We build automatic washing cells for heavy castings and vehicle frames, and we also load them by robot.
We need a floor-mounted six-axis industrial robot arm that can carry either a pressure-washer lance or a heavy gripper.

1. Payload: 165 kg, with its centre up to 300 mm in front of the tool face and 200 mm off the face's axis.
2. Reach: 2.69 m, measured level from the waist axis to the wrist centre.
3. Travel: a full turn at the waist, and at least 110° of wrist bend each way.
4. Speed: at least 75°/s on the three main axes and 110°/s on the wrist axes.
5. Repeatability: ±0.3 mm.
6. Tool face: ISO 9409-1-125-6-M10. Include a mount for our 0.8 m lance, which has a 14 mm tube. Its water hose belongs to our pump.
7. Supply: our existing cabinet gives 380 V three-phase, 8 kW in continuous duty with short peaks allowed, and 24 V for brakes. Power and signals come in separate size 16 B plugs.
8. Air: two lines at 6 bar, fed by 8 mm hose at the base and available near the elbow.
9. Environment: daily water spray and detergent.
10. Safety: every axis holds its load with the power off. If control is lost at full speed and load, the three main axes must still be stopped mechanically.
11. Service: cables and any batteries are changed with the robot bolted down.
12. Installation: at most 1,700 kg, lifted on four slings. It stands on M20 floor anchors, within 1.3 m x 1.0 m at floor level, connectors and lifting points included.
13. Volume and price: 300 a year. This is a mid-priced machine, so cost matters, but not ahead of payload and uptime.

## Design

## What the payload asks of each axis

The payload weighs 165 × 9.81 = 1,619 N. Its centre lies 240 + 300 = 540 mm from the wrist centre and 200 mm to the side, so its lever there is √(540² + 200²) = 576 mm. That gives 932 N m on J4 and J5, before the hand's own weight. J6 sees 1,619 × 0.2 = 324 N m.

I set the links at 312 mm from waist to shoulder, 1,075 mm for the lower arm, 235 mm of elbow offset and 1,280 mm to the wrist centre. The payload's longest lever about J3 is 1,301 + 576 = 1,877 mm, which makes 3,040 N m. The forearm and wrist add an estimated 1,680 N m (240 kg at 0.28 m, 80 kg at 1.3 m).

## Holding up the shoulder

Leaning 75° forward at full stretch, J2 would carry about 11,000 N m: 1,619 × (1.038 + 1.877) = 4,720 from the payload and the rest from the arm.

| Option | Result |
|---|---|
| Motor and reducer alone | Needs nearly twice the 5,900 N m of a 5.5 kW motor through 211:1 |
| Counterweight behind the shoulder | 6,700 N m at 0.6 m takes 1,140 kg, which breaks the mass limit |
| Spring balancer | Chosen |

The balancer swings on trunnions 622 mm behind J2 and pulls on a 212 mm crank. Three nested springs give 96 N/mm together. From 12.2 kN with the arm upright, a 206 mm stroke brings them to 32 kN. At 75° forward the lever is 0.21 m, so they return 6,700 N m. The wires then see 700 MPa, and the spring maker must confirm their fatigue life.

The springs also set the forward limit. Leaning to 90° would draw the rod another 53 mm, but the outer spring has only 264 − 225 = 39 mm left before it is solid. I keep 75°. The reach that this loses must come from the turret, with J2 and the trunnions 39 mm further forward: 351 + 1,038 + 1,301 = 2,690 mm. That adds to J1's tilt and stop energy, which must be worked out again.

## Keeping motors off the wrist

Three 9.5 kg motors at the wrist would add about 28.5 × 9.81 × 1.23 = 344 N m to J3, which has only 180 N m spare. They would also sit in the spray. They go above the elbow and drive three concentric shafts through the forearm. Mitre gears carry J5 and J6 round the corners. The price is a coupled wrist, which the controller must compensate.

The 16 mm inner shaft would whirl at about 1,750 rpm over its 1.05 m span, yet it runs at 2,945. A small bearing near mid-span steadies it inside the middle shaft.

## Drives against loads

Rated torque is about motor torque × ratio × 0.8, or the reducer's rating where that is lower.

| Axis | Motor, ratio | Speed | Rated | Needed |
|---|---|---|---|---|
| J1 | 35 N m, 169 | 95°/s | 4,720 N m | Inertia only |
| J2 | 35 N m, 211 | 85°/s | 5,900 | About 5,800, reaching over backward |
| J3 | 35 N m, 185 | 95°/s | 4,900 | About 4,720 |
| J4 | 9.5 N m, 139 | 125°/s | 1,050 | 932 + hand |
| J5 | 9.5 N m, 140 | 125°/s | 1,070 | 932 + hand |
| J6 | 9.5 N m, 93 | 190°/s | 490 | 324 |

J4 has 118 N m left for the hand, enough for 80 kg at 150 mm. All motors stay under 3,000 rpm. The reducers are cycloidal, and their own main bearings carry the links; at J5 a ball bearing on the opposite side helps. At full reach J1's bearing sees about 13 kN m of tilt, which its maker must confirm.

The forearm is about Ø143 with a 10 mm wall near the elbow. At J3's peak torque it sees 9,070 N m / 131,000 mm³ = 69 MPa, against a yield of 320. A stop that squeezes J3's buffer to half its height brings 123 kN × 0.202 m = 24.8 kN m at the joint, twice the motor's peak of 12.25 there, and so about 140 MPa.

## Stopping without losing the full turn

J2 and J3 have lugs on the lower arm that run into polyurethane buffers. At J1, a 56 mm dog against a fixed 60 mm block at 334 mm radius would cost (56 + 60)/334 rad = 20° of travel, plus the buffers. Instead the dog tips a lever from one buffer to the other, so the waist keeps its full turn.

The estimated energies are 4.6, 3.1 and 1.4 kJ. The buffers take 4.9, 3.4 and 1.6 kJ at half their height. Lugs and abutments then reach an estimated 300 MPa, close to yield, and a buffer is replaced after a crash. The energies also leave out the weight that pushes on while a buffer gives. Through half a buffer's height it adds 5,800 N m × 40/256 = 0.9 kJ at J2 and 4,720 × 30/202 = 0.7 kJ at J3, which makes 4.0 and 2.1 kJ, more than those buffers take. A motor that drives on when control is lost adds to all three: at J1 even rated torque, over 45 × 210/140 = 68 mm at the dog, brings 4,720 × 68/334 = 1.0 kJ, so 5.6 against 4.9. If a lug or an abutment broke, the arm could strike someone, so J1 to J3 need larger buffers, and the lugs, the abutments and the fixing of J1's dog must be made stronger, all to sizes worked out from weighed links and peak motor torque, at some cost in mass.

## Pieces and processes at 300 a year

| Pieces | Material | Process and what it asks |
|---|---|---|
| Base, turret, lower arm, elbow housing, forearm, wrist housings, balancer shell and lid | Ductile iron | Sand cast, then machined; draft, core openings, feeding at heavy bosses |
| Spur gears | Case-hardening steel 16MnCr5 | Turned, hobbed, carburised; seats ground after hardening |
| Shafts, trunnion pins, stop lever, dog, tool flange | Alloy steel 42CrMo4 | Sawn, turned or milled; seats of shafts and pins ground |
| Balancer springs | Spring steel | Hot coiled, ends ground, shot peened, preset |
| Piston, rod eye, guard tube | Steel C45 | Turned or milled |
| Covers, brackets, clamp plates | Mild steel S235 | Laser cut |
| Wrist cover, bend cap, air block, tool plate | Aluminium 6061-T6 | Milled or turned |
| Harness saddles | Acetal (POM) | Milled |

Welded links would avoid patterns, but the hollow curved arm and the gear housings would need many joints and stress relief. At 300 a year, patterns suit them better.

Motors, reducers, mitre gears, bearings, seals, buffers and connectors are bought.

## Cables, air and water

Power and signals enter by separate sockets on a plate at the back of the base. The harness rises through a Ø100 guard tube on the waist axis. Half a turn over 500 mm is 360°/m, close to the roughly 386°/m that the encoder cables bear, so their maker must confirm the life at that twist. Loose jackets loop round J2 and J3.

The two air lines end in a block on the elbow housing, and no cable passes the wrist. A rubber boot closes the guard tube; gaskets, O-rings, lip seals and flange sealant close the rest. The base has drain holes.

## Assembly and service

1. Fit the stop lever, waist reducer and centre gear to the base, then the turret and J1 motor.
2. Bolt both reducers to the lower arm, hang it in the turret, and add the elbow housing and the J2 and J3 motors.
3. Build the forearm and wrist on the bench, shim the mitre gears, and fit them with the three wrist motors.
4. Close the balancer in a press and pin it in with the arm near upright.
5. Thread the harness, fill with grease, and pin each axis at zero to set its encoder.

The lower harness clamp faces the connector opening, so the harness should come out with the base bolted down. The encoder cells are changed through a hatch in the connector plate.

## Check against the brief

| Need | Verdict |
|---|---|
| 1 Payload | To be tested: on estimated link masses J2 is at 98%, J3 at 96% and, with 80 kg at 150 mm for the hand, J4 at 100% and J5 at 98% of rating, so the links must be weighed and the sums redone first, and the tilt on J1's bearing is still unconfirmed |
| 2 Reach | **Missed**: 312 + 1,075 × cos 15° + 1,301 = 2,652 mm, 38 mm short |
| 3 Travel | Met: 360° and ±125° |
| 4 Speed | Ratios and top motor speed give 85°/s and 125°/s at the slowest axes. To be tested under full load: 5.5 kW at 35 N m is only 1,500 rpm, and J2 needs twice that. At 75°/s J2 takes 5,800 × 1.31 / 0.8 = 9.5 kW and J3 7.7 kW, and at 110°/s J4 and J5 each take 932 × 1.92 / 0.8 = 2.2 kW before the hand's weight, from 2 kW motors. All four need motors that their maker confirms for such a lift, perhaps heavier ones. At the elbow those would add to J2's load, which has only 100 N m to spare and must then be worked out again |
| 5 Repeatability | To be tested |
| 6 Tool face and lance | Met: six M10 on Ø125 round an Ø80 H7 seat, and U-bolts for the 14 mm tube |
| 7 Supply | Sockets, 380 V and 24 V met if the cabinet holds six servo drives and its plugs fit the 40-contact inserts, which the buyer must confirm, but the encoders also need 5 V from the cabinet through the signal plug, which isn't among its listed supplies. A converter on the battery board must make it from 24 V that stays on when the brakes close, and the buyer must confirm that feed, as the brief lists 24 V for the brakes only; continuous draw to be tested. The worst J2 lift at full speed peaks near 5,800 × 1.48 / 0.8 = 10.7 kW |
| 8 Air | Met: two 8 x 5 mm PU hoses, usually rated at 8 bar or more; flow to be tested |
| 9 Spray | To be tested, with motors, sockets and air fittings ordered to a protection class that suits it; none is specified yet |
| 10 Holding | Met: the margin is least at J2, whose brake holds 50 × 211 = 10,550 N m against 5,800 |
| 10 Mechanical stops | **Missed** at J1 to J3, whose buffers are too small once the weight or a motor pushes on; all three to be tested with larger ones; little spare in the lugs and in the screws of J1's dog |
| 11 Service | Cells met, through the hatch; a full harness change through the connector opening is to be tested |
| 12 Installation | About 1,420 kg, to be weighed; 1.14 x 0.83 m at the floor, met; four lifting points and eight M20 anchor holes are drawn, but the sling loads and the anchors' pull in a stop must be worked out |
| 13 Volume and price | Processes suit 300 a year; not costed, which is due before release |

J4 to J6 have no buffers and end at the controller's limits. At full bend the wrist's gear box clears its neck by only about 2.8 mm, as cast, so that gap needs checking on first castings.

## Short reach and thin stops in the model

The changes to J2's place, the stops, the motors and the 5 V supply aren't in the model below yet. The stops, the reach and the 5 V hold up its release; so do the motors, unless their maker confirms the present ones.

design.py (build123d, millimetres) builds the pieces and their assembly, and ends with product, the parts list, where each made piece names the folder of its shop programs. Its other words: bodies: what moves as one, the first standing still; joins: how the copies of a body hold; joints: a tree, each at 0 in the pose drawn; holds_by: the pair that keeps a setting, or hand, or load; stops: copies that meet at the end of a range; loops: pins that close a linkage; couples: gears, screws, belts and cables; followers: pushed along until they touch; springs: their two ends; cables: drawn only; order: each copy with the way it comes from, and how far; show: about six seconds of the product at work; stands: false if it is held, hung or bolted down; mounted: what a wall, door or bench holds; pushed: stays until it is moved on; yearly: how many are made in a year; spec: the ratings, loads, sizes and flows of such a product; drives: what moves each axis; tools: tool points with their payload; harnesses: wires and cables with their ends, holds and runs, cut to length; tolerances: datums, sizes and fits that matter, by piece. Part 1 of 5:

FILE: design.py
"""Six-axis industrial robot, 165 kg at 2.69 m, with a spring balancer and a washing lance."""
import math
from collections import namedtuple
from functools import cache

from build123d import *


# Holes and bores start in their plane and go against its normal. Steps are (diameter, where it ends).
Holes = namedtuple("Holes", "plane points d depth tapped sink through reamed", defaults=(False, None, False, False))
Bore = namedtuple("Bore", "plane steps fits opens", defaults=((), 0))  # opens: the diameter of the room under the last step
Cuts = namedtuple("Cuts", "faces bores holes grooves pockets", defaults=((), ()))  # grooves: a face and its O-ring; pockets: a face, an oblong and its depth
ORing = namedtuple("ORing", "bore cord")
Turned = namedtuple("Turned", "start outside inside", defaults=((),))
Teeth = namedtuple("Teeth", "module count start end")
Gear = namedtuple("Gear", "blank teeth keyway")  # keyway: width, and its floor from the axis
Mitre = namedtuple("Mitre", "module count face blank keyway funnel")  # funnel: the diameter and depth of the bore's lead-in
Key = namedtuple("Key", "width height length sunk room")  # sunk in the shaft, room in the hub
Shaft = namedtuple("Shaft", "blank keys")  # keys: each with its middle
Stop = namedtuple("Stop", "reach toward lug buffer arm_angles abutment_y")  # a lug on the arm, that far from the axis in that direction
Bearing = namedtuple("Bearing", "kind bore outside width")
Motor = namedtuple("Motor", "square flange pilot circle screw shaft key stator brake encoder rotor")
Reducer = namedtuple("Reducer", "case flange case_holes carrier carrier_holes pilot hollow input")
Spring = namedtuple("Spring", "wire outer coils start end preload hand")


def polar(radius, degrees):
    return radius * math.cos(math.radians(degrees)), radius * math.sin(math.radians(degrees))


def ring(circle, count, first=0):
    return [polar(circle / 2, first + 360 * k / count) for k in range(count)]


def grid(x, y):
    return [(x, y), (-x, y), (-x, -y), (x, -y)]


def top(z, x=0, y=0, turn=0):
    return Plane((x, y, z), (*polar(1, turn), 0), (0, 0, 1))


def under(z, x=0, y=0):
    return Plane((x, y, z), (1, 0, 0), (0, 0, -1))


def near(y, x=0, z=0):
    return Plane((x, y, z), (1, 0, 0), (0, -1, 0))


def far(y, x=0, z=0):
    return Plane((x, y, z), (1, 0, 0), (0, 1, 0))


def front(x, y=0, z=0, turn=0):
    return Plane((x, y, z), (0, *polar(1, turn)), (1, 0, 0))


def back(x, y=0, z=0):
    return Plane((x, y, z), (0, -1, 0), (-1, 0, 0))


def tapped(plane, points, d, depth, through=False):
    return Holes(plane, points, d, depth, True, None, through)


def drilled(plane, points, screw, depth, sunk=0):
    """Clearance holes for that screw, counterbored if sunk."""
    return Holes(plane, points, CLEARANCE[screw], depth, False, (COUNTERBORE[screw], sunk) if sunk else None, True)


def pin_seat(plane, at, depth, through=False):
    """A reamed hole for the mastering pin."""
    return Holes(plane, [at], MASTER_PIN, depth, through=through, reamed=True)


def keyway(key, shaft):
    return key.width, shaft / 2 + key.room


# ---------------------------------------------------------------- standards and fits
PITCH = {3: 0.5, 4: 0.7, 5: 0.8, 6: 1, 8: 1.25, 10: 1.5, 12: 1.75, 16: 2, 20: 2.5, 24: 3}
CLEARANCE = {3: 3.4, 4: 4.5, 5: 5.5, 6: 6.6, 8: 9, 10: 11, 12: 13.5, 16: 17.5, 20: 22}
COUNTERBORE = {5: 10, 6: 11, 8: 14.5, 10: 17.5, 12: 20, 16: 26}
CAP_HEAD = {3: (5.5, 2.5), 4: (7, 3), 5: (8.5, 4), 6: (10, 5), 8: (13, 6), 10: (16, 8), 12: (18, 10), 16: (24, 14)}  # ISO 4762: head, key
SLIP, PRESS, RING_FIT = 0.04, 0.03, 0.01  # off or on the shaft: sliding, pressed, under a bearing ring
SHRINK = PRESS - RING_FIT  # off a bore that goes on a k6 motor shaft
# A keyed hub that carries a thin bearing is only lightly pressed, and one of the bearing's seats is eased. Together they take at most 0.018 of its radial clearance, which is 0.023 to 0.041 or more.
# Such a shaft or seat is sized to suit its mate, and set with retaining compound against creep
HUB_PRESS, THIN_FIT = 0.01, 0.004
SEAL_GRIP, TRACK = 0.1, 0.1  # a lip seal is drawn that far into its shaft and its bore; its track is that much under the seat or the bar beside it
SPOT_FACE = 2  # under each screw head that would bear on cast skin
SPIGOT_ROOM, PILOT_ROOM = 0.08, 0.04  # on milled seats for the h7 spigots of bought units, from 200 mm and under
GROOVE_W, GROOVE_DEPTH = 4, 2.3  # squeezes a 3 mm cord by 23%
EDGE, SHAFT_EDGE, LEAD_IN, RACE = 0.5, 0.3, 0.8, 1
DRAFT = 1.2  # degrees, on the deep sides of castings
TAP_RUN_OUT = 3  # pitches of drilled hole under a blind thread
KEY, INPUT_KEY = Key(5, 5, 16, 3, 2.3), Key(8, 7, 25, 4, 3.3)  # DIN 6885-1 A
BEND_KEY, NECK_KEY, ROLL_KEY = Key(8, 5, 22, 3.1, 2.2), Key(8, 5, 36, 3.1, 2.2), Key(14, 6, 28, 4, 2.3)  # DIN 6885-3 A, the low form, for the tubes
SHIM_T, RUBBER_T = 0.5, 1.5
CENTRE = [(0, 0)]
FOOTED = (Align.CENTER, Align.CENTER, Align.MIN)

# ---------------------------------------------------------------- axes and pose
SHOULDER_X, SHOULDER_Z = 312, 680
ARM_LENGTH, ELBOW_OFFSET, FOREARM_LENGTH, WRIST_LENGTH = 1075, 235, 1280, 240
OUTPUT_Y = -130  # output faces of the J2 and J3 reducers
WAIST_TURN, ARM_LEAN, FOREARM_DIP, WRIST_ROLL, WRIST_BEND, TOOL_TWIST = 38, 9, 27, -12, 79, 150
WAIST_RANGE, ARM_BACK, ARM_FORWARD, ELBOW_OVER, ELBOW_FOLD, ROLL_RANGE, BEND_RANGE = 180, 60, 75, 50, 160, 360, 125

# ---------------------------------------------------------------- stops and mastering
# J1 to J3 meet a buffer just past each end of their ranges. Stretched out at full speed, with 165 kg 300 mm off the flange, arm and rotor bring 4.6, 3.1 and 1.4 kJ.
# The buffers take that without the brakes: at half their height they have taken 4.9, 3.4 and 1.6 kJ, at 251, 192 and 123 kN. A buffer is renewed after a crash.
OVERRUN = 0.5
WAIST_BUFFER, SHOULDER_BUFFER, ELBOW_BUFFER, BUFFER_STUD = (80, 90), (70, 80), (56, 60), (12, 16)
# An axis is at zero when a 6 mm pin goes through a reamed hole in each of its two links: turret square to the base, lower arm upright, forearm level, wrist straight
MASTER_PIN, MASTER_DEPTH, ELBOW_ZERO = 6, 12, 90
WAIST_PIN, SHOULDER_PIN, ROLL_PIN, BEND_PIN, TWIST_PIN = polar(268, 75), (207, -110), (111, 0), polar(93, 168.75), polar(74, 101.25)

# ---------------------------------------------------------------- motors, reducers and bearings
MAIN_MOTOR = Motor(square=180, flange=18, pilot=(114.3, 3), circle=200, screw=12, shaft=(35, 79), key=(10, 8, 56), stator=205, brake=255, encoder=300, rotor=104)
WRIST_MOTOR = Motor(square=130, flange=12, pilot=(110, 5), circle=145, screw=8, shaft=(22, 58), key=(6, 6, 36), stator=132, brake=168, encoder=202, rotor=72)
MAIN_MOTOR_RING, WRIST_MOTOR_RING, FOREARM_RING = ORing(124, 3), ORing(110, 2), ORing(190, 3)
MAIN_PILOT_D, WRIST_PILOT_D = (motor.pilot[0] + PILOT_ROOM for motor in (MAIN_MOTOR, WRIST_MOTOR))
WRIST_MOTOR_GLAND = (115.4, 1.5)  # squeezes its cord by 25%
SOCKET_D, SOCKET_H = 24, 16  # M23 power and M17 encoder sockets
WAIST_RATIO, SHOULDER_RATIO, ELBOW_RATIO, ROLL_RATIO, BEND_RATIO, TWIST_RATIO = 40, 211, 185, 81, 101, 93
WAIST_SCREWS = [polar(205, side + 10 * k) for side in (40, 220) for k in range(9)]
# The reducers have the sizes of the RV class, with ratios, input shafts and seal seats to the robot maker's order
# A reducer's output face is z = 0 and its body lies toward +z. case and flange: diameter, from, to.
WAIST_REDUCER = Reducer((500, 12, 175), (570, 55, 95), drilled(under(55), ring(536, 24, 7.5), 12, 40), (450, 180), tapped(under(0), WAIST_SCREWS, 16, 28), (316, 4, 296),
                        [(194, 12), (151, 146), (116, 180)], Turned(-8, [(190 - SLIP, 10), (150, 145)], [(120, 145)]))
MAIN_INPUT = Turned(30, [(40, 94), (60, 174)], [(0, 99), (35 - SHRINK, 174)])
MAIN_CARRIER, MAIN_BOLT_SEAT = 146, 116
MAIN_HOLLOW = [(0, 29), (41, 93), (61, MAIN_CARRIER)]
SHOULDER_REDUCER = Reducer((345, 10, 125), (395, 25, 60), tapped(top(60), ring(372, 24, 7.5), 12, 35, True), (290, MAIN_CARRIER),
                           drilled(top(MAIN_CARRIER), ring(230, 18), 16, MAIN_CARRIER, MAIN_CARRIER - MAIN_BOLT_SEAT), (160, 6, 0), MAIN_HOLLOW, MAIN_INPUT)
ELBOW_REDUCER = Reducer((270, 10, 125), (318, 25, 60), tapped(top(60), ring(297, 24, 7.5), 12, 35, True), (232, MAIN_CARRIER),
                        drilled(top(MAIN_CARRIER), ring(184, 15), 16, MAIN_CARRIER, MAIN_CARRIER - MAIN_BOLT_SEAT), (120, 6, 0), MAIN_HOLLOW, MAIN_INPUT)
ROLL_REDUCER = Reducer((200, 3, 100), (244, 58, 80), drilled(under(58), ring(222, 12, 15), 10, 22), (170, 104), tapped(under(0), ring(146, 12, 15), 10, 20), (80, 6, 68),
                       [(42, 7), (36, 60.9), (65, 71.1), (61, 104)], Turned(61, [(64, 71), (60, 137)], [(36, 94), (42, 102), (45, 137)]))
BEND_REDUCER = Reducer((166, 4, 52), (204, 30, 48), drilled(top(48), ring(186, 16), 8, 18), (140, 70), drilled(top(70), ring(112, 12), 10, 70, 16), (80, 10.9, 72),
                       [(37, 44.9), (43, 55.1), (0, 70)], Turned(-30, [(30 - SLIP, -1.5), (36, 45), (42, 55)]))
TWIST_REDUCER = Reducer((132, 10, 62), (159, 30, 46), drilled(under(30), ring(146, 16), 6, 16), (114, 66), tapped(under(0), ring(98, 12, 15), 8, 16), None,
                        [(0, 10), (23, 66)], Turned(11, [(22, 72.5), (15 - SLIP, 99)]))
MAIN_INPUT_KEYWAY, ROLL_INPUT_KEYWAY = (10, 20.8, 99, 174), (*keyway(ROLL_KEY, 45), 102, 137)
BEND_INPUT_KEY, TWIST_INPUT_KEY = (INPUT_KEY, 30, -17), (KEY, 15, 86)
CENTRE_BEARING = Bearing("ball bearing 6822", 110, 140, 16)
OUTER_SHAFT_BEARING = Bearing("ball bearing 6912 C3", 60, 85, 13)
MIDDLE_SHAFT_BEARING = Bearing("ball bearing 6809 C4", 45, 58, 7)
INNER_SHAFT_BEARING = Bearing("ball bearing 6806 C4", 30, 42, 7)
TAIL_BEARING = Bearing("sealed ball bearing 6902 C3", 15, 28, 7)
STEADY_BEARING = Bearing("sealed ball bearing 6702 C3", 15, 21, 4)
LARGE_MITRE_BEARING = Bearing("sealed double-row angular contact bearing 3010", 50, 80, 23)
SMALL_MITRE_BEARING = Bearing("double-row angular contact bearing 3806 C4", 30, 42, 10)
SMALL_MITRE_SEAT = SMALL_MITRE_BEARING.outside - THIN_FIT
CHEEK_BEARING = Bearing("ball bearing 6911", 55, 80, 13)
CROSS_SHAFT_BEARING = Bearing("sealed ball bearing 6002 C3", 15, 32, 9)
NEEDLE_BEARING = Bearing("drawn cup needle bearing HK4018-RS, sealed on its outer side", 40, 47, 18)
NEEDLE_SEAT = NEEDLE_BEARING.outside - 0.04  # a drawn cup is held by its press fit
TRUNNION_BEARING = Bearing("sealed spherical roller bearing BS2-2205-2RS, greased for life", 25, 52, 23)  # 44 kN at rest, against 16; aligns itself, and takes the balancer's side thrust
TRUNNION_BEARING_SEAT = TRUNNION_BEARING.outside - RING_FIT
INPUT_SEAL = Bearing("rotary shaft seal, NBR", 60, 80, 8)
CHEEK_SEAL = Bearing("rotary shaft seal, NBR", 55, 80, 8)
BEND_HUB_SEAL = Bearing("rotary shaft seal, FKM", 45, 55, 7)
MIDDLE_SHAFT_SEAL = Bearing("rotary shaft seal with two lips, FKM", 30, 42, 7)
INNER_SHAFT_SEAL = Bearing("rotary shaft seal, FKM", 16, 36, 7)
SHAFT_END_SEAL = Bearing("rotary shaft seal type G, NBR", 15, 21, 3)
SEAL_SECTION = [(0.2, 0), (1, 0), (1, 1), (0.75, 1), (0.75, 0.3), (0.3, 0.3), (0.3, 0.95), (0.2, 0.95), (0, 0.75), (0, 0.65)]  # in parts of its height and width

# ---------------------------------------------------------------- zero plates and harness clamps
ZERO_PLATE, ZERO_SCREWS = (44, 14, 2), [(-15, 0), (15, 0)]  # stamped at calibration with the encoder counts of the pinned axes
CLAMP_PLATE = (40, 88, 3)
CLAMP_SCREWS = grid(11, 35)
SADDLE_L, SADDLE_W, SADDLE_H = 36, 84, 49
TRUNK_D, JACKET_D, BRANCH_D = 31, 45, 24  # the harness as it leaves the waist, in its jacket, and in its plain sleeve
SADDLE_HOLES = drilled(top(SADDLE_H), CLAMP_SCREWS, 5, SADDLE_H)

# ---------------------------------------------------------------- base, mostly
BASE_L, BASE_W, BASE_FOOT, BASE_RELIEF, BASE_H = 760, 820, 34, 4, 250
BASE_DRUM = [(0, 20), (300, 20), (292, BASE_H), (0, BASE_H)]
BASE_ROOM = [(0, -5), (262, -5), (262, 30, 6), (286, 40, 10), (280, 205, 12), (247, 218), (247, BASE_H + 5), (0, BASE_H + 5)]
BASE_PADS, BASE_PAD = grid(295, 325), 140
BASE_RIB, BASE_RIB_T, BASE_RIB_TURNS = [(280, 25), (395, 25), (385, 50), (288, 215), (280, 215)], 16, (30, 60, 120, 150, 210, 240, 300, 330)
BOX_X, BOX_W, BOX_H, BOX_WALL = -470, 290, 224, 20
BOX_FACE = back(BOX_X, 0, (BOX_H + BASE_RELIEF) / 2)
BASE_CLAMP = back(-205, 0, 84)
BEAM, BEAM_H = [(0, 24, 4), (0, -205), (50, -245), (22, -190, 30), (22, 24, 4)], 92  # in plan: stands out from the drum, and holds the harness clamp with its screws toward the connector opening
FLOOR_RECESS, FLOOR_COVER_D, FLOOR_COVER_T = (572, 14), 568, 2
FLOOR_COVER_SCREWS = tapped(under(FLOOR_RECESS[1]), ring(550, 16), 6, 11)
# The drum and the connector box drain into the gap between the base's pads
DRAIN_D, FLOOR_DRAINS = 8, ring(480, 4) + CENTRE
BOX_DRAINS = Holes(under(BASE_RELIEF), [(-420, 60), (-420, -60)], DRAIN_D, BOX_WALL, through=True)
PLATE_W, PLATE_H, PLATE_T = 286, 216, 4
PLATE_SCREWS = tapped(BOX_FACE, grid(38, 100) + grid(114, 100) + [(135, 0), (-135, 0)], 6, 14)
BOX_MOUTH = (BOX_W - 2 * BOX_WALL, BOX_H - BASE_RELIEF - 2 * BOX_WALL, 12)
# The trailing stop of J1: the turret's dog tips a lever over, from one buffer onto the other, which leaves the axis its full turn.
# With a buffer at half its height the lever leans 32 degrees, and still stands 27 mm deep in the dog's way
LEVER_Y, LEVER_Z, LEVER_TIP, LEVER_PLAY = 334, 80, 14, 1
LEVER_W, LEVER_T, LEVER_HEEL, LEVER_TOP, LEVER_BUFFER = 60, 50, 30, 260, 140
STOP_BOX_Y, STOP_BOX_TOP, STOP_BOX_WALL, STOP_BOX_END = (205, 406), 240, 14, 32
PIVOT_D, PIVOT_L, PIVOT_THREAD, PIVOT_HEAD = 20, 120, (16, 22), (30, 14, 10)  # ISO 7379
PIVOT_BOSS = near(240, 0, LEVER_Z)
PIVOT_SEAT = Holes(far(STOP_BOX_Y[1], 0, LEVER_Z), CENTRE, PIVOT_D, PIVOT_L + 1, reamed=True)
PIVOT_HOLE = tapped(PIVOT_SEAT.plane.offset(-PIVOT_SEAT.depth), CENTRE, PIVOT_THREAD[0], 25)
LEVER_HOLE = Holes(top(LEVER_T / 2), CENTRE, PIVOT_D + 0.25, LEVER_T, through=True)
STOP_BOX_DRAIN = Holes(far(STOP_BOX_Y[1], 45, BASE_FOOT + 8), CENTRE, 12, STOP_BOX_WALL, through=True)
WAIST_BUFFER_HOLES = [tapped(Plane(near(LEVER_Y, 0, LEVER_Z).location * Rot(0, 0, -side * LEVER_TIP) * Pos(side * (LEVER_W / 2 + WAIST_BUFFER[1]), LEVER_BUFFER) * Rot(0, -side * 90, 0)),
                             CENTRE, BUFFER_STUD[0], STOP_BOX_END, True) for side in (-1, 1)]
FLOOR_HOLES = drilled(top(BASE_FOOT), grid(340, 285) + grid(255, 310), 20, BASE_FOOT)
BAR_Y, BAR_W, BAR_T, BAR_FROM, BAR_TO = 375, 50, 35, 245, 600
BAR_HOLES = drilled(top(BAR_T), [(270, 0), (335, 0)], 16, BAR_T, 17)
BAR_SCREWS = tapped(top(BASE_FOOT), [(x, y) for y in (BAR_Y, -BAR_Y) for x, _ in BAR_HOLES.points], 16, BASE_FOOT, True)
# The robot is lifted on four slings, from the eyes of the two brackets and from two eye bolts at the other end of the base
EYE_BOLT_HOLES = tapped(top(BASE_FOOT), [(-335, y) for y in (BAR_Y, -BAR_Y)], 20, BASE_FOOT, True)
EYE_BOLT, EYE_BOLT_RING = Turned(-30, [(EYE_BOLT_HOLES.d, 0), (40, 14)]), (40, 16, 35)  # DIN 580: the ring's bore, its stock and the height of its centre
WAIST_CASE_SCREWS = tapped(top(BASE_H), WAIST_REDUCER.case_holes.points, 12, 23)
BASE_TOOLING = drilled(top(BASE_FOOT), grid(215, 385), 6, BASE_FOOT)
EARTH_AT, EARTH_WASHER_T, EARTH_LUG_T = (-425, 170), 0.7, 1
EARTH_WASHER = Turned(0, [(11, EARTH_WASHER_T)], [(6.4, EARTH_WASHER_T)])
EARTH_HOLE = tapped(near(-BOX_W / 2, *EARTH_AT), CENTRE, 6, BOX_WALL, True)
WAIST_SEAT_D = WAIST_REDUCER.case[0] + SPIGOT_ROOM
BASE_CUTS = Cuts([under(0), top(BASE_H), BOX_FACE], [Bore(top(BASE_H), [(WAIST_SEAT_D, 34)], (WAIST_SEAT_D,), WAIST_SEAT_D), Bore(under(0), [FLOOR_RECESS], (), 2 * BASE_ROOM[1][0])],
                 [WAIST_CASE_SCREWS, FLOOR_HOLES, BAR_SCREWS, EYE_BOLT_HOLES, PLATE_SCREWS, FLOOR_COVER_SCREWS, EARTH_HOLE, BASE_TOOLING, BOX_DRAINS, tapped(BASE_CLAMP, CLAMP_SCREWS, 5, 11),
                  PIVOT_SEAT, PIVOT_HOLE, STOP_BOX_DRAIN, *(holes._replace(plane=-holes.plane.offset(-STOP_BOX_END)) for holes in WAIST_BUFFER_HOLES), pin_seat(top(BASE_H), WAIST_PIN, MASTER_DEPTH)])
BRACKET_T = 15
BRACKET = [(280, 45), (590, 45), (590, 76), (437, 76, 6), (437, 152, 8), (607, 152, 12), (607, 66, 4), (637, 66, 4), (637, 198, 10), (548, 264, 16), (502, 264, 16), (280, 99, 6)]
BRACKET_EYES = [(515, 209, 54), (362, 112, 50)]
HEAVY_SOCKETS = [(100, 0), (40, 0)]  # size 16 B bulkhead housings: power, signal
HEAVY_CUT_OUT, HEAVY_FLANGE, HEAVY_SCREWS, HEAVY_INSERT = (36, 86), (45, 115, 5), grid(16, 51.5), 14
AIR_INLETS = [(90, -74), (50, -74)]
BOARD_AT, BOARD_W, BOARD_H, BOARD_T, BOARD_HOLES, STANDOFF_H = (-58, 0), 110, 150, 1.6, grid(49, 69) + [(49, 0), (-49, 0)], 20
CELL_HOLDERS, HOLDER_PEGS, HOLDER_PEG_D = [(0, 55), (0, 33)], [(23.24, 6), (-23.24, -6)], 2.64  # Keystone 2460, on the side toward the hatch
HATCH_AT, HATCH, HATCH_WINDOW, HATCH_T = (BOARD_AT[0], 44), (92, 76, 6), (68, 50, 6), 3
HATCH_SCREWS = tapped(top(PLATE_T, *HATCH_AT), grid(39, 31), 4, PLATE_T, True)
ENCODER_PLUGS, LINK_PLUG = [(x, y) for y in (2, -24) for x in (-28, 0, 28)], (0, -56)

# ---------------------------------------------------------------- waist drive
WAIST_Z = BASE_H + WAIST_REDUCER.flange[2]
TUBE_Z = WAIST_Z - WAIST_REDUCER.carrier[1]
GUARD_TUBE = Turned(TUBE_Z - 8, [(146, TUBE_Z), (116 - SLIP, 178), (111.1, 182.15), (116 - SLIP, 360), (110 + RING_FIT, 388), (105.2, 392.15), (110 + RING_FIT, 418)], [(100, 418)])
GUARD_TUBE_HOLES = drilled(under(TUBE_Z - 8), ring(132, 4, 45), 6, 8)
# A boot shuts the tube against water. It turns with the turret, stands clear of the harness, and grips it just under the clamp, where it doesn't twist and is potted between its wires
TUBE_BOOT, BOOT_WALL = [(55, 401), (55, 424), (29, 545), (29, 615), (TRUNK_D / 2, 637), (TRUNK_D / 2, 652)], 2.5  # its inside
BOOT_CLIP, BOOT_CLIP_Z = (9, 0.8), (405, 640)  # width and thickness of a band
BOOT_CLIP_D = [2 * (TUBE_BOOT[end][0] + BOOT_WALL) - 0.5 for end in (0, -1)]
TUBE_HEAD_RING, TUBE_HEAD_RING_Z, TUBE_FOOT_RING, TUBE_FOOT_RING_Z = ORing(104, 3), 390, ORing(110, 3), 180  # both squeezed by 18%
CENTRE_GEAR = Gear(Turned(350, [(297, 376)], [(190, 353), (130, 360), (140 - RING_FIT, 376)]), Teeth(3, 97, 350, 376), None)
CENTRE_GEAR_HOLES = drilled(top(376), ring(168, 6), 8, 23, 9)
WAIST_PINION = Gear(Turned(-79, [(75, -52), (52, -10)], [(35 - SHRINK, -10)]), Teeth(3, 23, -79, -52), (10, 20.8))
WAIST_MOTOR_TURN, WAIST_MOTOR_Z, PINION_ROOM_D = 150, 429, 82
WAIST_MOTOR_AT = polar(180, WAIST_MOTOR_TURN)

# ---------------------------------------------------------------- balancer; z runs from the trunnions along the rod
TRUNNION_X, TRUNNION_Z, BALANCER_Y = -310, 692, -235
CRANK = (18, 211)  # the rod pin, along and behind the lower arm
SHELL_MOUTH, SHELL_BOSS, SHELL_BOSS_D, SHELL_BOSS_H = 305, 157, 84, 30
SHELL = [(0, -219), (104, -216, 50), (139, -180, 44), (142, 238, 20), (150, 256, 12), (150, SHELL_MOUTH), (0, SHELL_MOUTH)]
SHELL_ROOM = [(0, -206), (100, -206, 40), (130, -175, 30), (132, 236, 20), (126, 256, 12), (126, SHELL_MOUTH + 5), (0, SHELL_MOUTH + 5)]
SHELL_STUB = under(-212, -108)
LID_SCREWS = tapped(top(SHELL_MOUTH), ring(280, 12, 15), 10, 20)
SHELL_SEATS = [near(-SHELL_BOSS), far(SHELL_BOSS)]
SHELL_CUTS = Cuts([top(SHELL_MOUTH), *SHELL_SEATS], [Bore(top(SHELL_MOUTH), [(258, 10)], (258,), 252),
                                                     *(Bore(seat, [(TRUNNION_BEARING_SEAT, TRUNNION_BEARING.width), (46, TRUNNION_BEARING.width + 1)], (TRUNNION_BEARING_SEAT,)) for seat in SHELL_SEATS)], [LID_SCREWS])
# Hot coiled, the middle one left-handed, with ground ends, shot peened and preset. Together 96 N/mm, with 12.2 kN of preload and 32 kN at full reach, where the wires see 700 MPa
OUTER_SPRING = Spring(25, 248, 7, -170, 299, 128, "right")
MIDDLE_SPRING = Spring(19, 192, 9, -166, 295, 134, "left")
INNER_SPRING = Spring(15, 148, 11.5, -162, 291, 118, "right")
SPRINGS = {"Outer spring": OUTER_SPRING, "Middle spring": MIDDLE_SPRING, "Inner spring": INNER_SPRING}
OUTER_SPIGOT, MIDDLE_SPIGOT, INNER_SPIGOT = (spring.outer - 2 * spring.wire - 2 for spring in SPRINGS.values())
ROD_D = 39.94  # ground; 40 f7 with its chrome
ROD_BUSH = Turned(0, [(44, 40)], [(40.02, 40)])  # its sizes once it is pressed into an H7 bore
ROD_BUSH_AT = (205, 274)
ROD_WIPER = Turned(316, [(50, 323), (43, 326)], [(44, 321), (ROD_D, 326)])
LID = Turned(203, [(76, 283), (INNER_SPIGOT, INNER_SPRING.end), (MIDDLE_SPIGOT, MIDDLE_SPRING.end), (OUTER_SPIGOT, OUTER_SPRING.end), (257.75, SHELL_MOUTH), (300, 323)],
             [(44, ROD_WIPER.start), (50, 323)])
LID_HOLES = drilled(top(323), LID_SCREWS.points, 10, 18)._replace(sink=(18, 10.5))  # each counterbore is opened to the rim
WIPER_COVER, WIPER_COVER_T, WIPER_COVER_SCREWS = (84, 45), 3, tapped(LID_HOLES.plane, ring(70, 6, 15), 5, 12)
PISTON = Turned(-182, [(232, OUTER_SPRING.start), (OUTER_SPIGOT, MIDDLE_SPRING.start), (MIDDLE_SPIGOT, INNER_SPRING.start), (INNER_SPIGOT, -136)], [(56, -168), (20.5, -136)])
ROD_THREAD = 20  # both ends are drawn to 80 kN against their shoulders
ROD = Turned(-192, [(ROD_THREAD, -141), (16.4, -136), (ROD_D, 345), (16.4, 350), (ROD_THREAD, 371)])
EYE_R, EYE_W, EYE_SHANK, EYE_GREASE_GAP = 42, 56, 76, 4
TRUNNION_SEAT = 201
TRUNNION_PIN = Turned(134.5, [(25 - RING_FIT, SHELL_BOSS + 0.2), (31, SHELL_BOSS + 2), (50 - SLIP, TRUNNION_SEAT), (86, 209)])  # its first shoulder meets the bearing's inner ring only
TRUNNION_PIN_HOLES = drilled(top(209), ring(69, 4, 45), 5, 8, 5)
ROD_PIN = Turned(52, [(40 - RING_FIT, 192), (88, 200)])
ROD_PIN_HOLES = drilled(top(200), ring(69, 6), 5, 8, 5)
# The rod eye is greased through its pin, from behind the needles and out past their seals
ROD_PIN_PORT = tapped(ROD_PIN_HOLES.plane, CENTRE, 12, 15)
ROD_PIN_GREASE_WAYS = [Holes(ROD_PIN_PORT.plane, CENTRE, 10.25, 98), Holes(front(20, 0, OUTPUT_Y - BALANCER_Y), CENTRE, 3, 17, through=True)]

# ---------------------------------------------------------------- turret; outlines are belts round circles (x, y, radius), hollow where the radius is negative
DECK_Z, DECK_TOP = 378, 400
DECK = [(0, 0, 288), (-225, -425, 15), (362, -425, 15), (385, -170, 35), (380, 130, 30)]
DECK_BOSS = [(0, WAIST_Z), (232, WAIST_Z), (238, DECK_Z + 2), (0, DECK_Z + 2)]
NEAR_WALL_Y, NEAR_WALL_T, PANEL_DEPTH, WALL_WEB = -450, 56, 16, 16
NEAR_WALL = [(TRUNNION_X, TRUNNION_Z, 70), (-232, 386, 10), (364, 392, 16)]
NEAR_PANEL = [(TRUNNION_X, TRUNNION_Z, 47), (-203, 340, 4), (480, 340, 4)]
NEAR_POCKET = [(-155, 560, 20), (-155, 425, 20), (200, 425, 20)]
WALL_PAD_X, WALL_PAD_Z, WALL_PAD = 185, 402, (86, 60)
WALL_PAD_HOLES = tapped(near(NEAR_WALL_Y - 2, 0, 398), [(x, 0) for x in (-210, -160, 160, 210)], 10, 16)
DECK_RIB, DECK_RIBS = [(-17, 384), (-8, 356, 5), (8, 356, 5), (17, 384)], [(-196, -85), (-61, -205), (61, -205)]  # x, and the y at which each runs into the hub
CROSS_WALL, CROSS_WALL_X, CROSS_WALL_T = [(-425, 390), (-50, 390), (-50, 590), (-82, 590), (-150, 486, 110), (-320, 486, 110), (-388, 590), (-425, 590)], -196, 24
FAR_WALL_Y, FAR_WALL_T = -76, 40
FAR_WALL = [(TRUNNION_X, TRUNNION_Z, 54), (-235, 395, 8), (300, 395, 8), (SHOULDER_X, SHOULDER_Z, 196)]
FAR_WINDOW = [(-130, 390), (148, 390), (148, 500, 30), (85, 570, 40), (-130, 570, 50)]
FAR_POCKET = [(-235, 700, 18), (-200, 610, 18), (-62, 610, 18), (-62, 710, 18), (52, 710, 18), (70, 775, 18)]
HOUSING_Y, PARTING_Y, CASE_SEAT_Y, HOUSING_BACK, MOTOR_SEAT_Y = -126, FAR_WALL_Y, -70, 30, 50  # the housings of J2 and J3 share these
SHOULDER_HOUSING_R = 220
# Four ribs, outside and inside the drum's thin back, feed the J2 motor pad as it freezes. Each half: its face, the radius of its middle and its length
FEED_RIBS, FEED_RIB_W, FEED_RIB_TURNS = [(far(46, SHOULDER_X, SHOULDER_Z), 143, 50), (near(2, SHOULDER_X, SHOULDER_Z), 170, 30)], 50, (45, 135, 225, 315)
ABUTMENT_POCKET, ABUTMENT_POCKET_Y = [(434, 906, 13), (447, 872, 13)], -56  # cores out the forward abutment
PEDESTAL = [(150, 390), (400, 390), (400, 470, 40), (440, 520), (150, 560)]
PEDESTAL_ROOM = [(168, -48, 10), (268, -48, 10), (268, -102, 10), (380, -102, 10), (380, 3, 10), (168, 3, 10)]  # in plan: a closed box
PEDESTAL_PRINTS, PEDESTAL_PRINT_D = [(215, 416), (335, 416)], 40  # hold its core and drain it
PEDESTAL_FOOT = [(205, 370), (290, 370), (290, 390), (372, 390), (352, 470), (245, 470)]  # carries the rear abutment down to the deck
WELL, WELL_Y = [(165, 405), (200, 374, 20), (262, 374), (262, 405)], (-164, -68)  # in the deck, where the rear buffer of J2 bulges
WELL_FLOOR, WELL_FLOOR_SIZE = under(356, 236, -113), (130, 130, 20)
TOE_RIB, TOE_RIB_SIZE = under(348, 268, -190), (22, 320, 8)  # under the deck, from the near wall's toe to the pedestal
WELL_DRAIN = Holes(top(WELL[1][1]), [(212, -155)], DRAIN_D, WELL[1][1] - WELL_FLOOR.origin.Z, through=True)
GUSSET, GUSSET_X, GUSSET_T = [(20, 390), (114, 390), (114, 406), (20, 474)], (159, 391), 16  # in line with the box's ends
# The steel dog of J1 sits in a pocket under the deck, which takes its shear. Its flanks lean as the lever does
DOG_SEAT, DOG_W, DOG_T, DOG_H, DOG_TIP = top(360, 0, -LEVER_Y), 56, 66, 70, 30
DOG_ROOT, DOG_ROOT_SIZE = under(347, 0, -318), (104, 168, 10)  # fills the deck between two ribs
DOG_POCKET = (under(DOG_ROOT.origin.Z, 0, -LEVER_Y), (DOG_W + 0.1, DOG_T + 22, 10), DOG_SEAT.origin.Z - DOG_ROOT.origin.Z)
DOG_SCREWS = tapped(top(0), [(0, -16), (0, 16)], 16, 28)
DOG_HOLES = drilled(top(DECK_TOP, 0, -LEVER_Y), DOG_SCREWS.points, 16, DECK_TOP - DOG_SEAT.origin.Z, SPOT_FACE)
DECK_PIN_BOSS = under(WAIST_Z + 10, *WAIST_PIN)
WAIST_MOTOR_SEAT = top(WAIST_MOTOR_Z, *WAIST_MOTOR_AT)
TRUNNION_SEATS = [near(BALANCER_Y - TRUNNION_SEAT, TRUNNION_X, TRUNNION_Z), far(BALANCER_Y + TRUNNION_SEAT, TRUNNION_X, TRUNNION_Z)]
RISER_CLAMP = Plane((0, TRUNK_D / 2 - SADDLE_H, 675), (0, 0, 1), (0, 1, 0))  # holds the harness on the axis of J1
DECK_CLAMPS = [top(DECK_TOP + 1, 102, 62, -90), top(DECK_TOP + 1, 102, -346)]
DECK_BLOCK, DECK_BLOCK_SIZE = top(458, 392, -180), 44
DECK_RIM, DECK_RIM_TOP = [(350, -402, 22), (390, -186, 20)], 413  # from the near wall's toe to the block
# Grease goes in through the carrier to the foot of the J1 reducer, rises through it, and leaves over the centre gear
WAIST_INLET_TURN, WAIST_INLET_R, GREASE_WAY_D = -45, 205, 8.5
WAIST_PLUGS = [tapped(top(DECK_TOP), [polar(WAIST_INLET_R, WAIST_INLET_TURN)], 10, 13), tapped(top(DECK_TOP), [(0, 120)], 10, 20, True)]
WAIST_INLET = Holes(top(DECK_TOP), WAIST_PLUGS[0].points, GREASE_WAY_D, DECK_TOP - WAIST_Z, through=True)
CARRIER_GREASE_WAYS = [Holes(under(0), WAIST_INLET.points, GREASE_WAY_D, 162),
                       Holes(Plane((*polar(WAIST_REDUCER.carrier[0] / 2, -WAIST_INLET_TURN), 156), z_dir=(*polar(1, -WAIST_INLET_TURN), 0)), CENTRE, 6, 20)]
DECK_TOOLING = drilled(top(DECK_TOP), [(-120, -340), (160, -290), (300, 120), (-20, 266)], 6, DECK_TOP - DECK_Z)
TURRET_SCREWS = drilled(top(DECK_TOP), WAIST_SCREWS, 16, DECK_TOP - WAIST_Z, 18)

# ---------------------------------------------------------------- lower arm; x runs from J2 to J3, y backward, z outward from the reducers
ARM_INNER, ARM_OUTER, ARM_WALL, ARM_DRAFT, ARM_EDGE = 18, 190, 12, 3, 18
ARM_OUTLINE = [(0, -14, 187), (680, 598, 800), (1090, -5, 164), (555, 1048, -1000), (166, 216, -86), (*CRANK, 58), (-190, 300, -165)]
ARM_SIDE = [(-230, ARM_INNER), (1300, ARM_INNER), (1300, 85), (850, ARM_OUTER, 500), (-50, ARM_OUTER, 150), (-230, 125)]
DISH_FLOOR = 44
ARM_ROOM_SIDE = [(185, ARM_INNER + ARM_WALL, 20), (800, ARM_INNER + ARM_WALL, 40), (845, DISH_FLOOR - 2, 40), (930, DISH_FLOOR - 2, 20), (930, 158, 20),
                 (848, ARM_OUTER - ARM_WALL, 300), (185, ARM_OUTER - ARM_WALL, 20)]
SHOULDER_DISH_AT, SHOULDER_DISH = (5, -16), [(0, DISH_FLOOR), (124, DISH_FLOOR, 36), (151, ARM_OUTER + 10), (0, ARM_OUTER + 10)]
ELBOW_DISH_AT, ELBOW_DISH = (1082, -5), [(0, DISH_FLOOR), (118, DISH_FLOOR, 26), (130, ARM_OUTER + 10), (0, ARM_OUTER + 10)]
SHOULDER_KEYHOLE = [(60, -36, 104), (188, -50, 90)]
ELBOW_KEYHOLE = [(904, -40, 65), (1020, -20, 84)]
DISH_BOSS_D, DISH_BOSS_H = 50, 4
ARM_PADS, ARM_PAD, ARM_PAD_Z = [(329, -52), (800, -52)], (40, 168), ARM_OUTER + 4
ARM_PAD_HOLES = tapped(top(ARM_PAD_Z), [(x, y + side) for x, y in ARM_PADS for side in (-15, 15)], 8, 16, True)
EAR_SEAT, EAR_D = top(192, *CRANK), 96
FORK_FROM, FORK_TO, FORK_ROOT = 74, 136, 155
LID_HOLLOW_AT, LID_HOLLOW_R, LID_HOLLOW_WALL = (294, 217, OUTPUT_Y - BALANCER_Y), 165, 14  # in the back flank: clears the balancer with the rear buffer squeezed
ARM_ZERO_SEATS = [Plane((-42, -194, 120), (*polar(1, -13), 0), (*polar(1, -103), 0)), far(159, 1095, 80)]
DISH_HOLE = tapped(top(DISH_FLOOR), [polar(124, -50)], 8, 10)
LIFT_LUG, LIFT_LUG_Z, LIFT_HOLE = [(-112, -160, 24), (-60, -168, 12), (-124, -112, 12)], (118, 152), 22
ARM_CLAMPS = [top(78, 170, -22), top(78, 972, -44)]
# At J2 and at J3 a lug cast on the arm runs between two buffers, each backed by an abutment cast on the housing
SHOULDER_STOP = Stop(256, 83, (64, 72), SHOULDER_BUFFER, (90 - ARM_FORWARD, 90 + ARM_BACK), -145)
ELBOW_STOP = Stop(202, 168, (48, 58), ELBOW_BUFFER, (-ELBOW_OVER, ELBOW_FOLD), -138)
# The abutment that stands free runs back past the drum's lip onto its thick wall; the other ends in the pedestal or the web
STOP_Y, LUG_TIP_Y, LUG_WAY_Y, ABUTMENT_BACKS, ABUTMENT_SPAN, BULGE = -108, -80, -66, (18, -58), 36, 8
SHOULDER_LUG, ELBOW_LUG = (Plane(Pos(x, 0, OUTPUT_Y - LUG_TIP_Y) * Rot(0, 0, stop.toward) * Pos(stop.reach, 0) * Rot(180, 0, 0)) for x, stop in ((0, SHOULDER_STOP), (ARM_LENGTH, ELBOW_STOP)))
SHOULDER_LUG_H, ELBOW_LUG_H, LUG_RIB_Z, LUG_RIB_FLARE = 110, 84, 2, (100, 36)  # a rib widens from each lug into its hub

# ---------------------------------------------------------------- elbow housing; x runs along the forearm, from J3
ELBOW_HOUSING_R = 174
ELBOW_SIDE, ELBOW_SIDE_T = [(0, 0, 163), (271, -4, 16), (271, 250, 16), (184, 250, 16), (151, 228, -16), (120, 196, 16)], 16
ELBOW_WEB, ELBOW_WEB_Y = [(0, 0, 168), (274, -8, 16), (274, 162, 16), (186, 162, 16), (150, 130, -18)], (HOUSING_Y + 8, HOUSING_BACK - 10)
ELBOW_POCKET, ELBOW_POCKET_Y = [(110, -94, 14), (255, 3, 14), (255, 107, 14), (110, 68, 14)], -56
DEEP_POCKET, DEEP_POCKET_Y = [(176, 88, 8), (252, 36, 14), (252, 103, 14)], -108  # beside the lower abutment
CASE_BACK, CASE_X, CASE_FLOOR, CASE_FRONT, FOREARM_X = 150, 166, 262, 291, 295
# The gear case is drawn from the sand along y, so its draft lies in this outline; cores form its two ends
GEAR_CASE = [(-111, -111, 60), (30, -114, 30), (55, -146, 20), (196, -149, 45), (196, -5, 40), (143, 50, 40), (143, 141, 45), (PARTING_Y, 146), (-143, 144.5, 45), (-143, 22, 30), (-111, -4, 30)]
GEAR_ROOM = [(-96, -97, 47), (37, -97, 40), (62, -132, 10), (178, -132, 32), (178, -8, 30), (128, 44, 50), (128, 128, 36), (-128, 128, 36), (-128, 28, 20), (-96, 2, 40)]
MOTOR_WAY, CLAMP_LUG_T = [(-150, 241), (-106, 242), (-97, 233, 10), (40, 230), (40, 300), (-150, 300)], 28  # the upper abutment is cut down under the motors
TWIST_MOTOR_AT, BEND_MOTOR_AT, ROLL_MOTOR_AT = (96, 135), (96, 45), (136, -28)  # centre distance, and degrees from the far side upward
WRIST_MOTORS_AT = [polar(*at) for at in (ROLL_MOTOR_AT, BEND_MOTOR_AT, TWIST_MOTOR_AT)]
ELBOW_CLAMPS = [front(FOREARM_X + 2, y, ELBOW_OFFSET + z, turn - 90) for turn in (137, -4) for y, z in [polar(174, turn)]] + [Plane((205, 198, 152), (-1, 0, 0), (0, 1, 0))]
LOCK_BOSS, LOCK_BOSS_SIZE = near(-144, 182, 122).rotated((0, -36, 0)), (44, 96)
AIR_AT, AIR_BLOCK, AIR_PORTS = (292, -50, 24), (84, 48, 22), (-12, 12)  # two air lines for tools end here
AIR_OUTLETS = tapped(top(AIR_BLOCK[2]), [(-12, y) for y in AIR_PORTS], 12, 10)
AIR_FEEDS = tapped(front(AIR_BLOCK[0] / 2, 0, AIR_BLOCK[2] / 2), [(y, 0) for y in AIR_PORTS], 12, 12)
AIR_PASSAGES = Holes(AIR_FEEDS.plane, AIR_FEEDS.points, 8, AIR_BLOCK[0] / 2 + 10, through=True)
AIR_BLOCK_HOLES = drilled(top(AIR_BLOCK[2]), [(-33, 0), (14, 0)], 6, AIR_BLOCK[2])
FITTING_H, FITTING_STUD, BULKHEAD_D = 26, 8, 20
AIR_COUPLING = Turned(-FITTING_STUD, [(12, 0), (17, 20), (22, 44), (17, 56)], [(7, 56)])
HOSE_FITTING = Turned(-FITTING_STUD, [(12, 0), (18.5, FITTING_H)], [(5, FITTING_H)])
BULKHEAD = Turned(-FITTING_H, [(BULKHEAD_D, 0), (22, 18)], [(5, 2), (8, 18)])
GREASE_BOSS, GREASE_BOSS_D = near(-140, 238, 212), 30
VENT_BOSS, VENT_BOSS_D = top(ELBOW_OFFSET + 150, 244, PARTING_Y), 18  # its screw is taken out while the gear case is filled

# ---------------------------------------------------------------- forearm; z runs along J4, from J3
FOREARM_END, FOREARM_FLANGE, FOREARM_BULKHEAD = 982, 315, 311

FOREARM = [(33, 285), (90 - SPIGOT_ROOM, 285), (90 - SPIGOT_ROOM, FOREARM_X), (124, FOREARM_X), (124, FOREARM_FLANGE, 3), (98, FOREARM_FLANGE, 3), (72, 430, 400), (69, 852, 40), (121, 938, 40), (122, FOREARM_END),
           (97, FOREARM_END), (97, 944, 6), (33, 944), (33, 926), (98, 926, 4), (59, 856, 40), (62, 430, 400), (86, FOREARM_BULKHEAD, 8), (33, FOREARM_BULKHEAD)]
FOREARM_BOSSES, FOREARM_BOSS_D, FOREARM_BOSS_H = (538, 737), 24, 88
FOREARM_DRAIN = Plane((0, -99, 896), (1, 0, 0), (0, *polar(1, 211)))  # of the dry tube, behind the seal of J4

# ---------------------------------------------------------------- wrist drive at the elbow
MOTOR_KEYWAY = (6, 13.8)
TWIST_PINION = Gear(Turned(160, [(38, 170), (100, 184), (38, 206)], [(22 - SHRINK, 206)]), Teeth(2, 48, 170, 184), MOTOR_KEYWAY)
BEND_PINION = Gear(Turned(160, [(38, 188), (84, 202), (38, 206)], [(22 - SHRINK, 206)]), Teeth(2, 40, 188, 202), MOTOR_KEYWAY)
ROLL_PINION = Gear(Turned(174, [(38, 211), (104, 225)], [(22 - SHRINK, 225)]), Teeth(2, 50, 211, 225), MOTOR_KEYWAY)
# Each gear bears on the bearing in the next. The whole stack is shut in between the forearm's shoulder and a tail bearing in the motor wall, and is shimmed to 0.1 of end play
TAIL_Z, END_PLAY = CASE_X - TAIL_BEARING.width, 0.1
TAIL_SHIM = Turned(0, [(21, SHIM_T)], [(15.1, SHIM_T)])
TWIST_WHEEL = Gear(Turned(CASE_X + SHIM_T, [(26, 170), (100, 184), (34, 188), (30 + THIN_FIT, 196)], [(15, 196)]), Teeth(2, 48, 170, 184), keyway(KEY, 15))
BEND_WHEEL = Gear(Turned(188, [(116, 202), (49, 211), (45 + RING_FIT, 218), (45 - TRACK, 230)], [(42 - RING_FIT, 195), (36, 204), (30, 230)]), Teeth(2, 56, 188, 202), keyway(BEND_KEY, 30))
ROLL_WHEEL = Gear(Turned(211, [(176, 225), (68, 285), (60 + THIN_FIT, 298), (60 - TRACK, 309)], [(58 - THIN_FIT, 218), (55, 226), (52, 232), (45, 309)]), Teeth(2, 86, 211, 225), keyway(ROLL_KEY, 45))
# A sealed bearing at mid-span lifts the inner shaft's whirl to 3,900 rpm; it runs to 2,945. It is pressed against a shoulder, and floats in the honed bore of the middle shaft
STEADY_Z = 700
INNER_SHAFT = Shaft(Turned(TAIL_Z, [(15 + HUB_PRESS, 196), (16 - TRACK, 206), (16, STEADY_Z), (15 + THIN_FIT, STEADY_Z + STEADY_BEARING.width), (15 - SLIP, 1261)]), ((KEY, 178), (KEY, 1248)))
MIDDLE_SHAFT = Shaft(Turned(204, [(30 + HUB_PRESS, 230), (31, 955), (30 - SLIP, 1232)], [(21.02, 1232)]), ((BEND_KEY, 217), (NECK_KEY, 1200)))
OUTER_SHAFT = Shaft(Turned(232, [(45 + HUB_PRESS, 309), (46, 922), (45 - SLIP, 958)], [(34, 958)]), ((ROLL_KEY, 257), (ROLL_KEY, 941)))
# The forearm's tube and the gaps between the shafts are dry. A lip seal on a ground track shuts each of the three at both ends, and no keyway leads past one.
# A seventh, in the carrier of J4, parts that reducer's grease from the wrist's, with which the neck is packed
# The spur gears reach 16 m/s, in a bath of semi-fluid grease. They are carburised to 60 HRC; at the motors' peak their flanks see 530 MPa, 780 at J1, of the 1,500 that they bear.
BACKLASH = 0.08  # on each gear, with room for the quench

# ---------------------------------------------------------------- wrist; x runs forward from the wrist centre, y along J5
NECK_X, NECK_FLANGE, NECK_R = -218, -196, 48
NECK_SEAT, NECK_ROOM, NECK_CORE_D = 80, (78, 188), 74
NECK_LUG, NECK_LUG_T, NECK_PIN_BOSS = [(-ROLL_PIN[0], 0, 9), (-76, 0, 15)], 15, far(62, BEND_PIN[0], -BEND_PIN[1])  # for the mastering pins of J4 and J5
WRIST_NECK = [(0, NECK_X), (92, NECK_X), (92, NECK_FLANGE, 4), (60, NECK_FLANGE, 4), (NECK_R, -170, 40), (NECK_R, -66, 50), (56, -14), (0, -14)]
NECK_RIB, NECK_RIB_T, NECK_RIB_TURNS = [(NECK_FLANGE - 2, 44), (-160, 44), (NECK_FLANGE - 2, 80)], 8, (60, 150, 240, 330)
HEAD_NEAR, HEAD_FAR = -66, 78
WRIST_HEAD = [(0, HEAD_NEAR), (54, HEAD_NEAR, 4), (60, -30, 60), (60, 36, 20), (83, 60, 8), (83, HEAD_FAR, 2), (0, HEAD_FAR)]
NECK_ZERO_SEAT = Plane((-134, -41, -36), (1, 0, 0), (0, *polar(1, 221)))
NECK_PAD, NECK_PAD_SIZE = Plane((-94, -50, 22), (1, 0, 0), (0, *polar(1, 156))), (26, 44)
LARGE_MITRE_Z, SMALL_MITRE_Z = 44, 31  # where their bearings begin
LARGE_SHIM, SMALL_SHIM = (Turned(-SHIM_T, [(outside, 0)], [(bore + 0.1, 0)]) for bore, outside in ((50, 58), (30, 34)))
LARGE_MITRE = Mitre(3, 24, 12, Turned(40, [(57, LARGE_MITRE_Z - SHIM_T), (50 + RING_FIT, 76)], [(38, 47), (30, 76)]), keyway(INPUT_KEY, 30), (33, 2))
NECK_MITRE = Mitre(3, 24, 12, Turned(40, [(57, NECK_SEAT - SHIM_T), (50 + RING_FIT, 106)], [(42 - RING_FIT, 41), (38, 47), (30, 106)]), keyway(NECK_KEY, 30), (38, 7))
SMALL_MITRE = Mitre(2.5, 20, 11, Turned(28, [(34, SMALL_MITRE_Z - SHIM_T), (30 + RING_FIT, 45)], [(15, 45)]), keyway(KEY, 15), (21, 4))
CROSS_GEAR = Gear(Turned(106, [(24, 113), (108, 127)], [(14, 127)]), Teeth(2, 52, 113, 127), keyway(KEY, 14))
CROSS_X = CROSS_GEAR.teeth.module * CROSS_GEAR.teeth.count
CROSS_SHAFT = Shaft(Turned(19, [(15 + HUB_PRESS, 45), (19, 97), (15 + THIN_FIT, 106), (14 + PRESS, 127)]), ((KEY, 32), (KEY, 117)))
CARTRIDGE = Turned(31, [(55 - RING_FIT, 100), (80, 106)], [(SMALL_MITRE_SEAT, 41), (37, 50), (27, 97), (32 - THIN_FIT, 106)])
CARTRIDGE_HOLES = drilled(top(106), ring(68, 4, 45), 5, 6)
CHEEK_R, CHEEK_ROOM_R, CHEEK_OUT, CHEEK_FLOOR, CHEEK_STEP, CHEEK_IN = 73, 58, -133, -100, -90, -68
FORK_R, FORK_IN, FORK_OUT = 106, 82, 108
NOSE_X, NOSE_T, NOSE_SQUARE, NOSE_CORNER = 141, 26, 176, 18
MITRE_BOX_R, MITRE_BOX_END, MITRE_ROOM_D = 33, 36, 50  # the box's cast skin clears the neck's at full bend
GASKET_T, COVER_T, COVER_EDGE = 0.5, 10, 2
COVER_SCREWS = tapped(near(CHEEK_OUT), [(x + dx, dy) for x, turns in ((0, (140, 220)), (CROSS_X, (-40, 40))) for dx, dy in (polar(65, t) for t in turns)]
                      + [(x, y) for x in (15, CROSS_X - 15) for y in (-65, 65)], 5, 10)
COVER_PLUGS = tapped(top(COVER_T), [(-28, 0), (CROSS_X + 20, 0)], 8, COVER_T, True)
BEND_CAP = Turned(48, [(204, 58), (168, 81)], [(166, 53), (146, 73), (0, 81)])
BEND_CAP_PLUGS = tapped(top(81), ring(90, 2), 8, 8, True)
BEND_CAP_HOLES = drilled(top(58), BEND_REDUCER.case_holes.points, 8, 10)
BEND_CAP_PIN_HOLE = drilled(BEND_CAP_HOLES.plane, [BEND_PIN], MASTER_PIN, BEND_CAP_HOLES.depth)
NOSE_SCREWS = tapped(front(NOSE_X), grid(78, 60) + grid(60, 78), 10, 16)
TWIST_PLATE, TWIST_SEAM, TWIST_MOUTH, TWIST_TUBE_D, TWIST_OUTPUT, TWIST_SPIGOT = 155, 186, 199, 174, 222, (60, 135)
# Tool face to ISO 9409-1-125-6-M10
TOOL_FLANGE = Turned(201, [(168, 231), (160, WRIST_LENGTH)], [(136, 214), (114, TWIST_OUTPUT), (50, 232), (80, WRIST_LENGTH)])
TOOL_FLANGE_HOLES = drilled(top(WRIST_LENGTH), TWIST_REDUCER.carrier_holes.points, 8, 18, 10)
TOOL_SCREWS = tapped(top(WRIST_LENGTH), ring(125, 6), 10, 15)
TOOL_PIN = polar(62.5, 30)

# ---------------------------------------------------------------- tool; x runs along the lance, z out of the flange
TOOL_PLATE_L, TOOL_PLATE_W, TOOL_PLATE_T, TOOL_PLATE_CORNER, TOOL_SPIGOT = 180, 132, 18, 12, (80, 5)
HOLDER_T, HOLDER_BEND, HOLDER_FOOT, HOLDER_L, HOLDER_TIP, HOLDER_H = 4, 5, 46, 176, 144, 72
HOLDER_SCREWS = tapped(top(TOOL_PLATE_T), [(-76, -38), (76, -38)], 8, TOOL_PLATE_T, True)
LANCE_D, LANCE_Z, LANCE_TILT, U_BOLT_X, U_BOLT_LEG = 14, 64, 6, 55, 60
LANCE = [(0, -200), (6, -200), (6, -180), (7, -180), (7, 575), (10, 578), (10, 600), (4, 625), (0, 625)]
LANCE_GRIP = [(0, -352), (9, -352), (9, -325), (15, -322), (15, -308), (12, -304), (19, -280, 30), (19, -205, 30), (12, -180), (6, -180), (6, -203), (0, -203)]


# ---------------------------------------------------------------- what is machined on each casting
def clamp_holes(seat):
    return tapped(seat, CLAMP_SCREWS, 5, 13)


def zero_holes(seat):
    return tapped(seat, ZERO_SCREWS, 4, 8)


def motor_holes(seat, motor, depth, through=False):
    return tapped(seat, ring(motor.circle, 4, 45), motor.screw, depth, through)


def main_joint_cuts(reducer, x, z, grease_ports):
    """Seats of a reducer, its motor and the seal between them. The bore under the seal is cut with the motor's pilot, and the reducer's side is set up from it."""
    seat, body, pilot = far(MOTOR_SEAT_Y, x, z), reducer.case[0], MAIN_MOTOR.pilot[0]
    return Cuts([seat], [Bore(near(HOUSING_Y, x, z), [(reducer.flange[0] + 3, CASE_SEAT_Y - HOUSING_Y), (body, CASE_SEAT_Y - HOUSING_Y + 22)], (body,), body),
                         Bore(seat, [(pilot, 5), (80, 15), (68, 24)], (pilot, 80), 68)],
                [drilled(far(HOUSING_BACK, x, z), reducer.case_holes.points, 12, HOUSING_BACK - CASE_SEAT_Y, SPOT_FACE), motor_holes(seat, MAIN_MOTOR, 24, True), grease_ports], [(seat, MAIN_MOTOR_RING)])


def stop_ends(stop):
    """At each end of the travel: the turn of the lug as it meets its buffer, the side that the buffer is on, and how far off its abutment stands."""
    return [(Rot(0, 0, angle + stop.toward + side * OVERRUN), side, stop.lug[1] / 2 + stop.buffer[1]) for angle, side in zip(stop.arm_angles, (-1, 1))]


def buffer_holes(stop, x=0, z=0):
    seats = [near(PARTING_Y, x, z).location * turn * Pos(stop.reach, side * face) * Rot(side * (90 - DRAFT), 0, 0) * Pos(0, side * (PARTING_Y - STOP_Y)) for turn, side, face in stop_ends(stop)]
    return [tapped(Plane(seat), CENTRE, BUFFER_STUD[0], BUFFER_STUD[1] + 3) for seat in seats]


SHOULDER_BUFFER_HOLES, ELBOW_BUFFER_HOLES = buffer_holes(SHOULDER_STOP, SHOULDER_X, SHOULDER_Z), buffer_holes(ELBOW_STOP)
# J2 is filled and drained at the foot of its chamber and vented at the top; the ports of J3 stand one above the other with the forearm level
SHOULDER_CUTS = main_joint_cuts(SHOULDER_REDUCER, SHOULDER_X, SHOULDER_Z, tapped(far(HOUSING_BACK, SHOULDER_X, SHOULDER_Z), ring(324, 2, 90), 10, 14, True))
ELBOW_JOINT_CUTS = main_joint_cuts(ELBOW_REDUCER, 0, 0, tapped(far(MOTOR_SEAT_Y), ring(208, 2, 90), 10, 24, True))
WAIST_MOTOR_SCREWS = motor_holes(WAIST_MOTOR_SEAT, MAIN_MOTOR, 20)
TRUNNION_SCREWS = [tapped(seat, TRUNNION_PIN_HOLES.points, 5, 12) for seat in TRUNNION_SEATS]
WAIST_PILOT_D = WAIST_REDUCER.pilot[0] + SPIGOT_ROOM
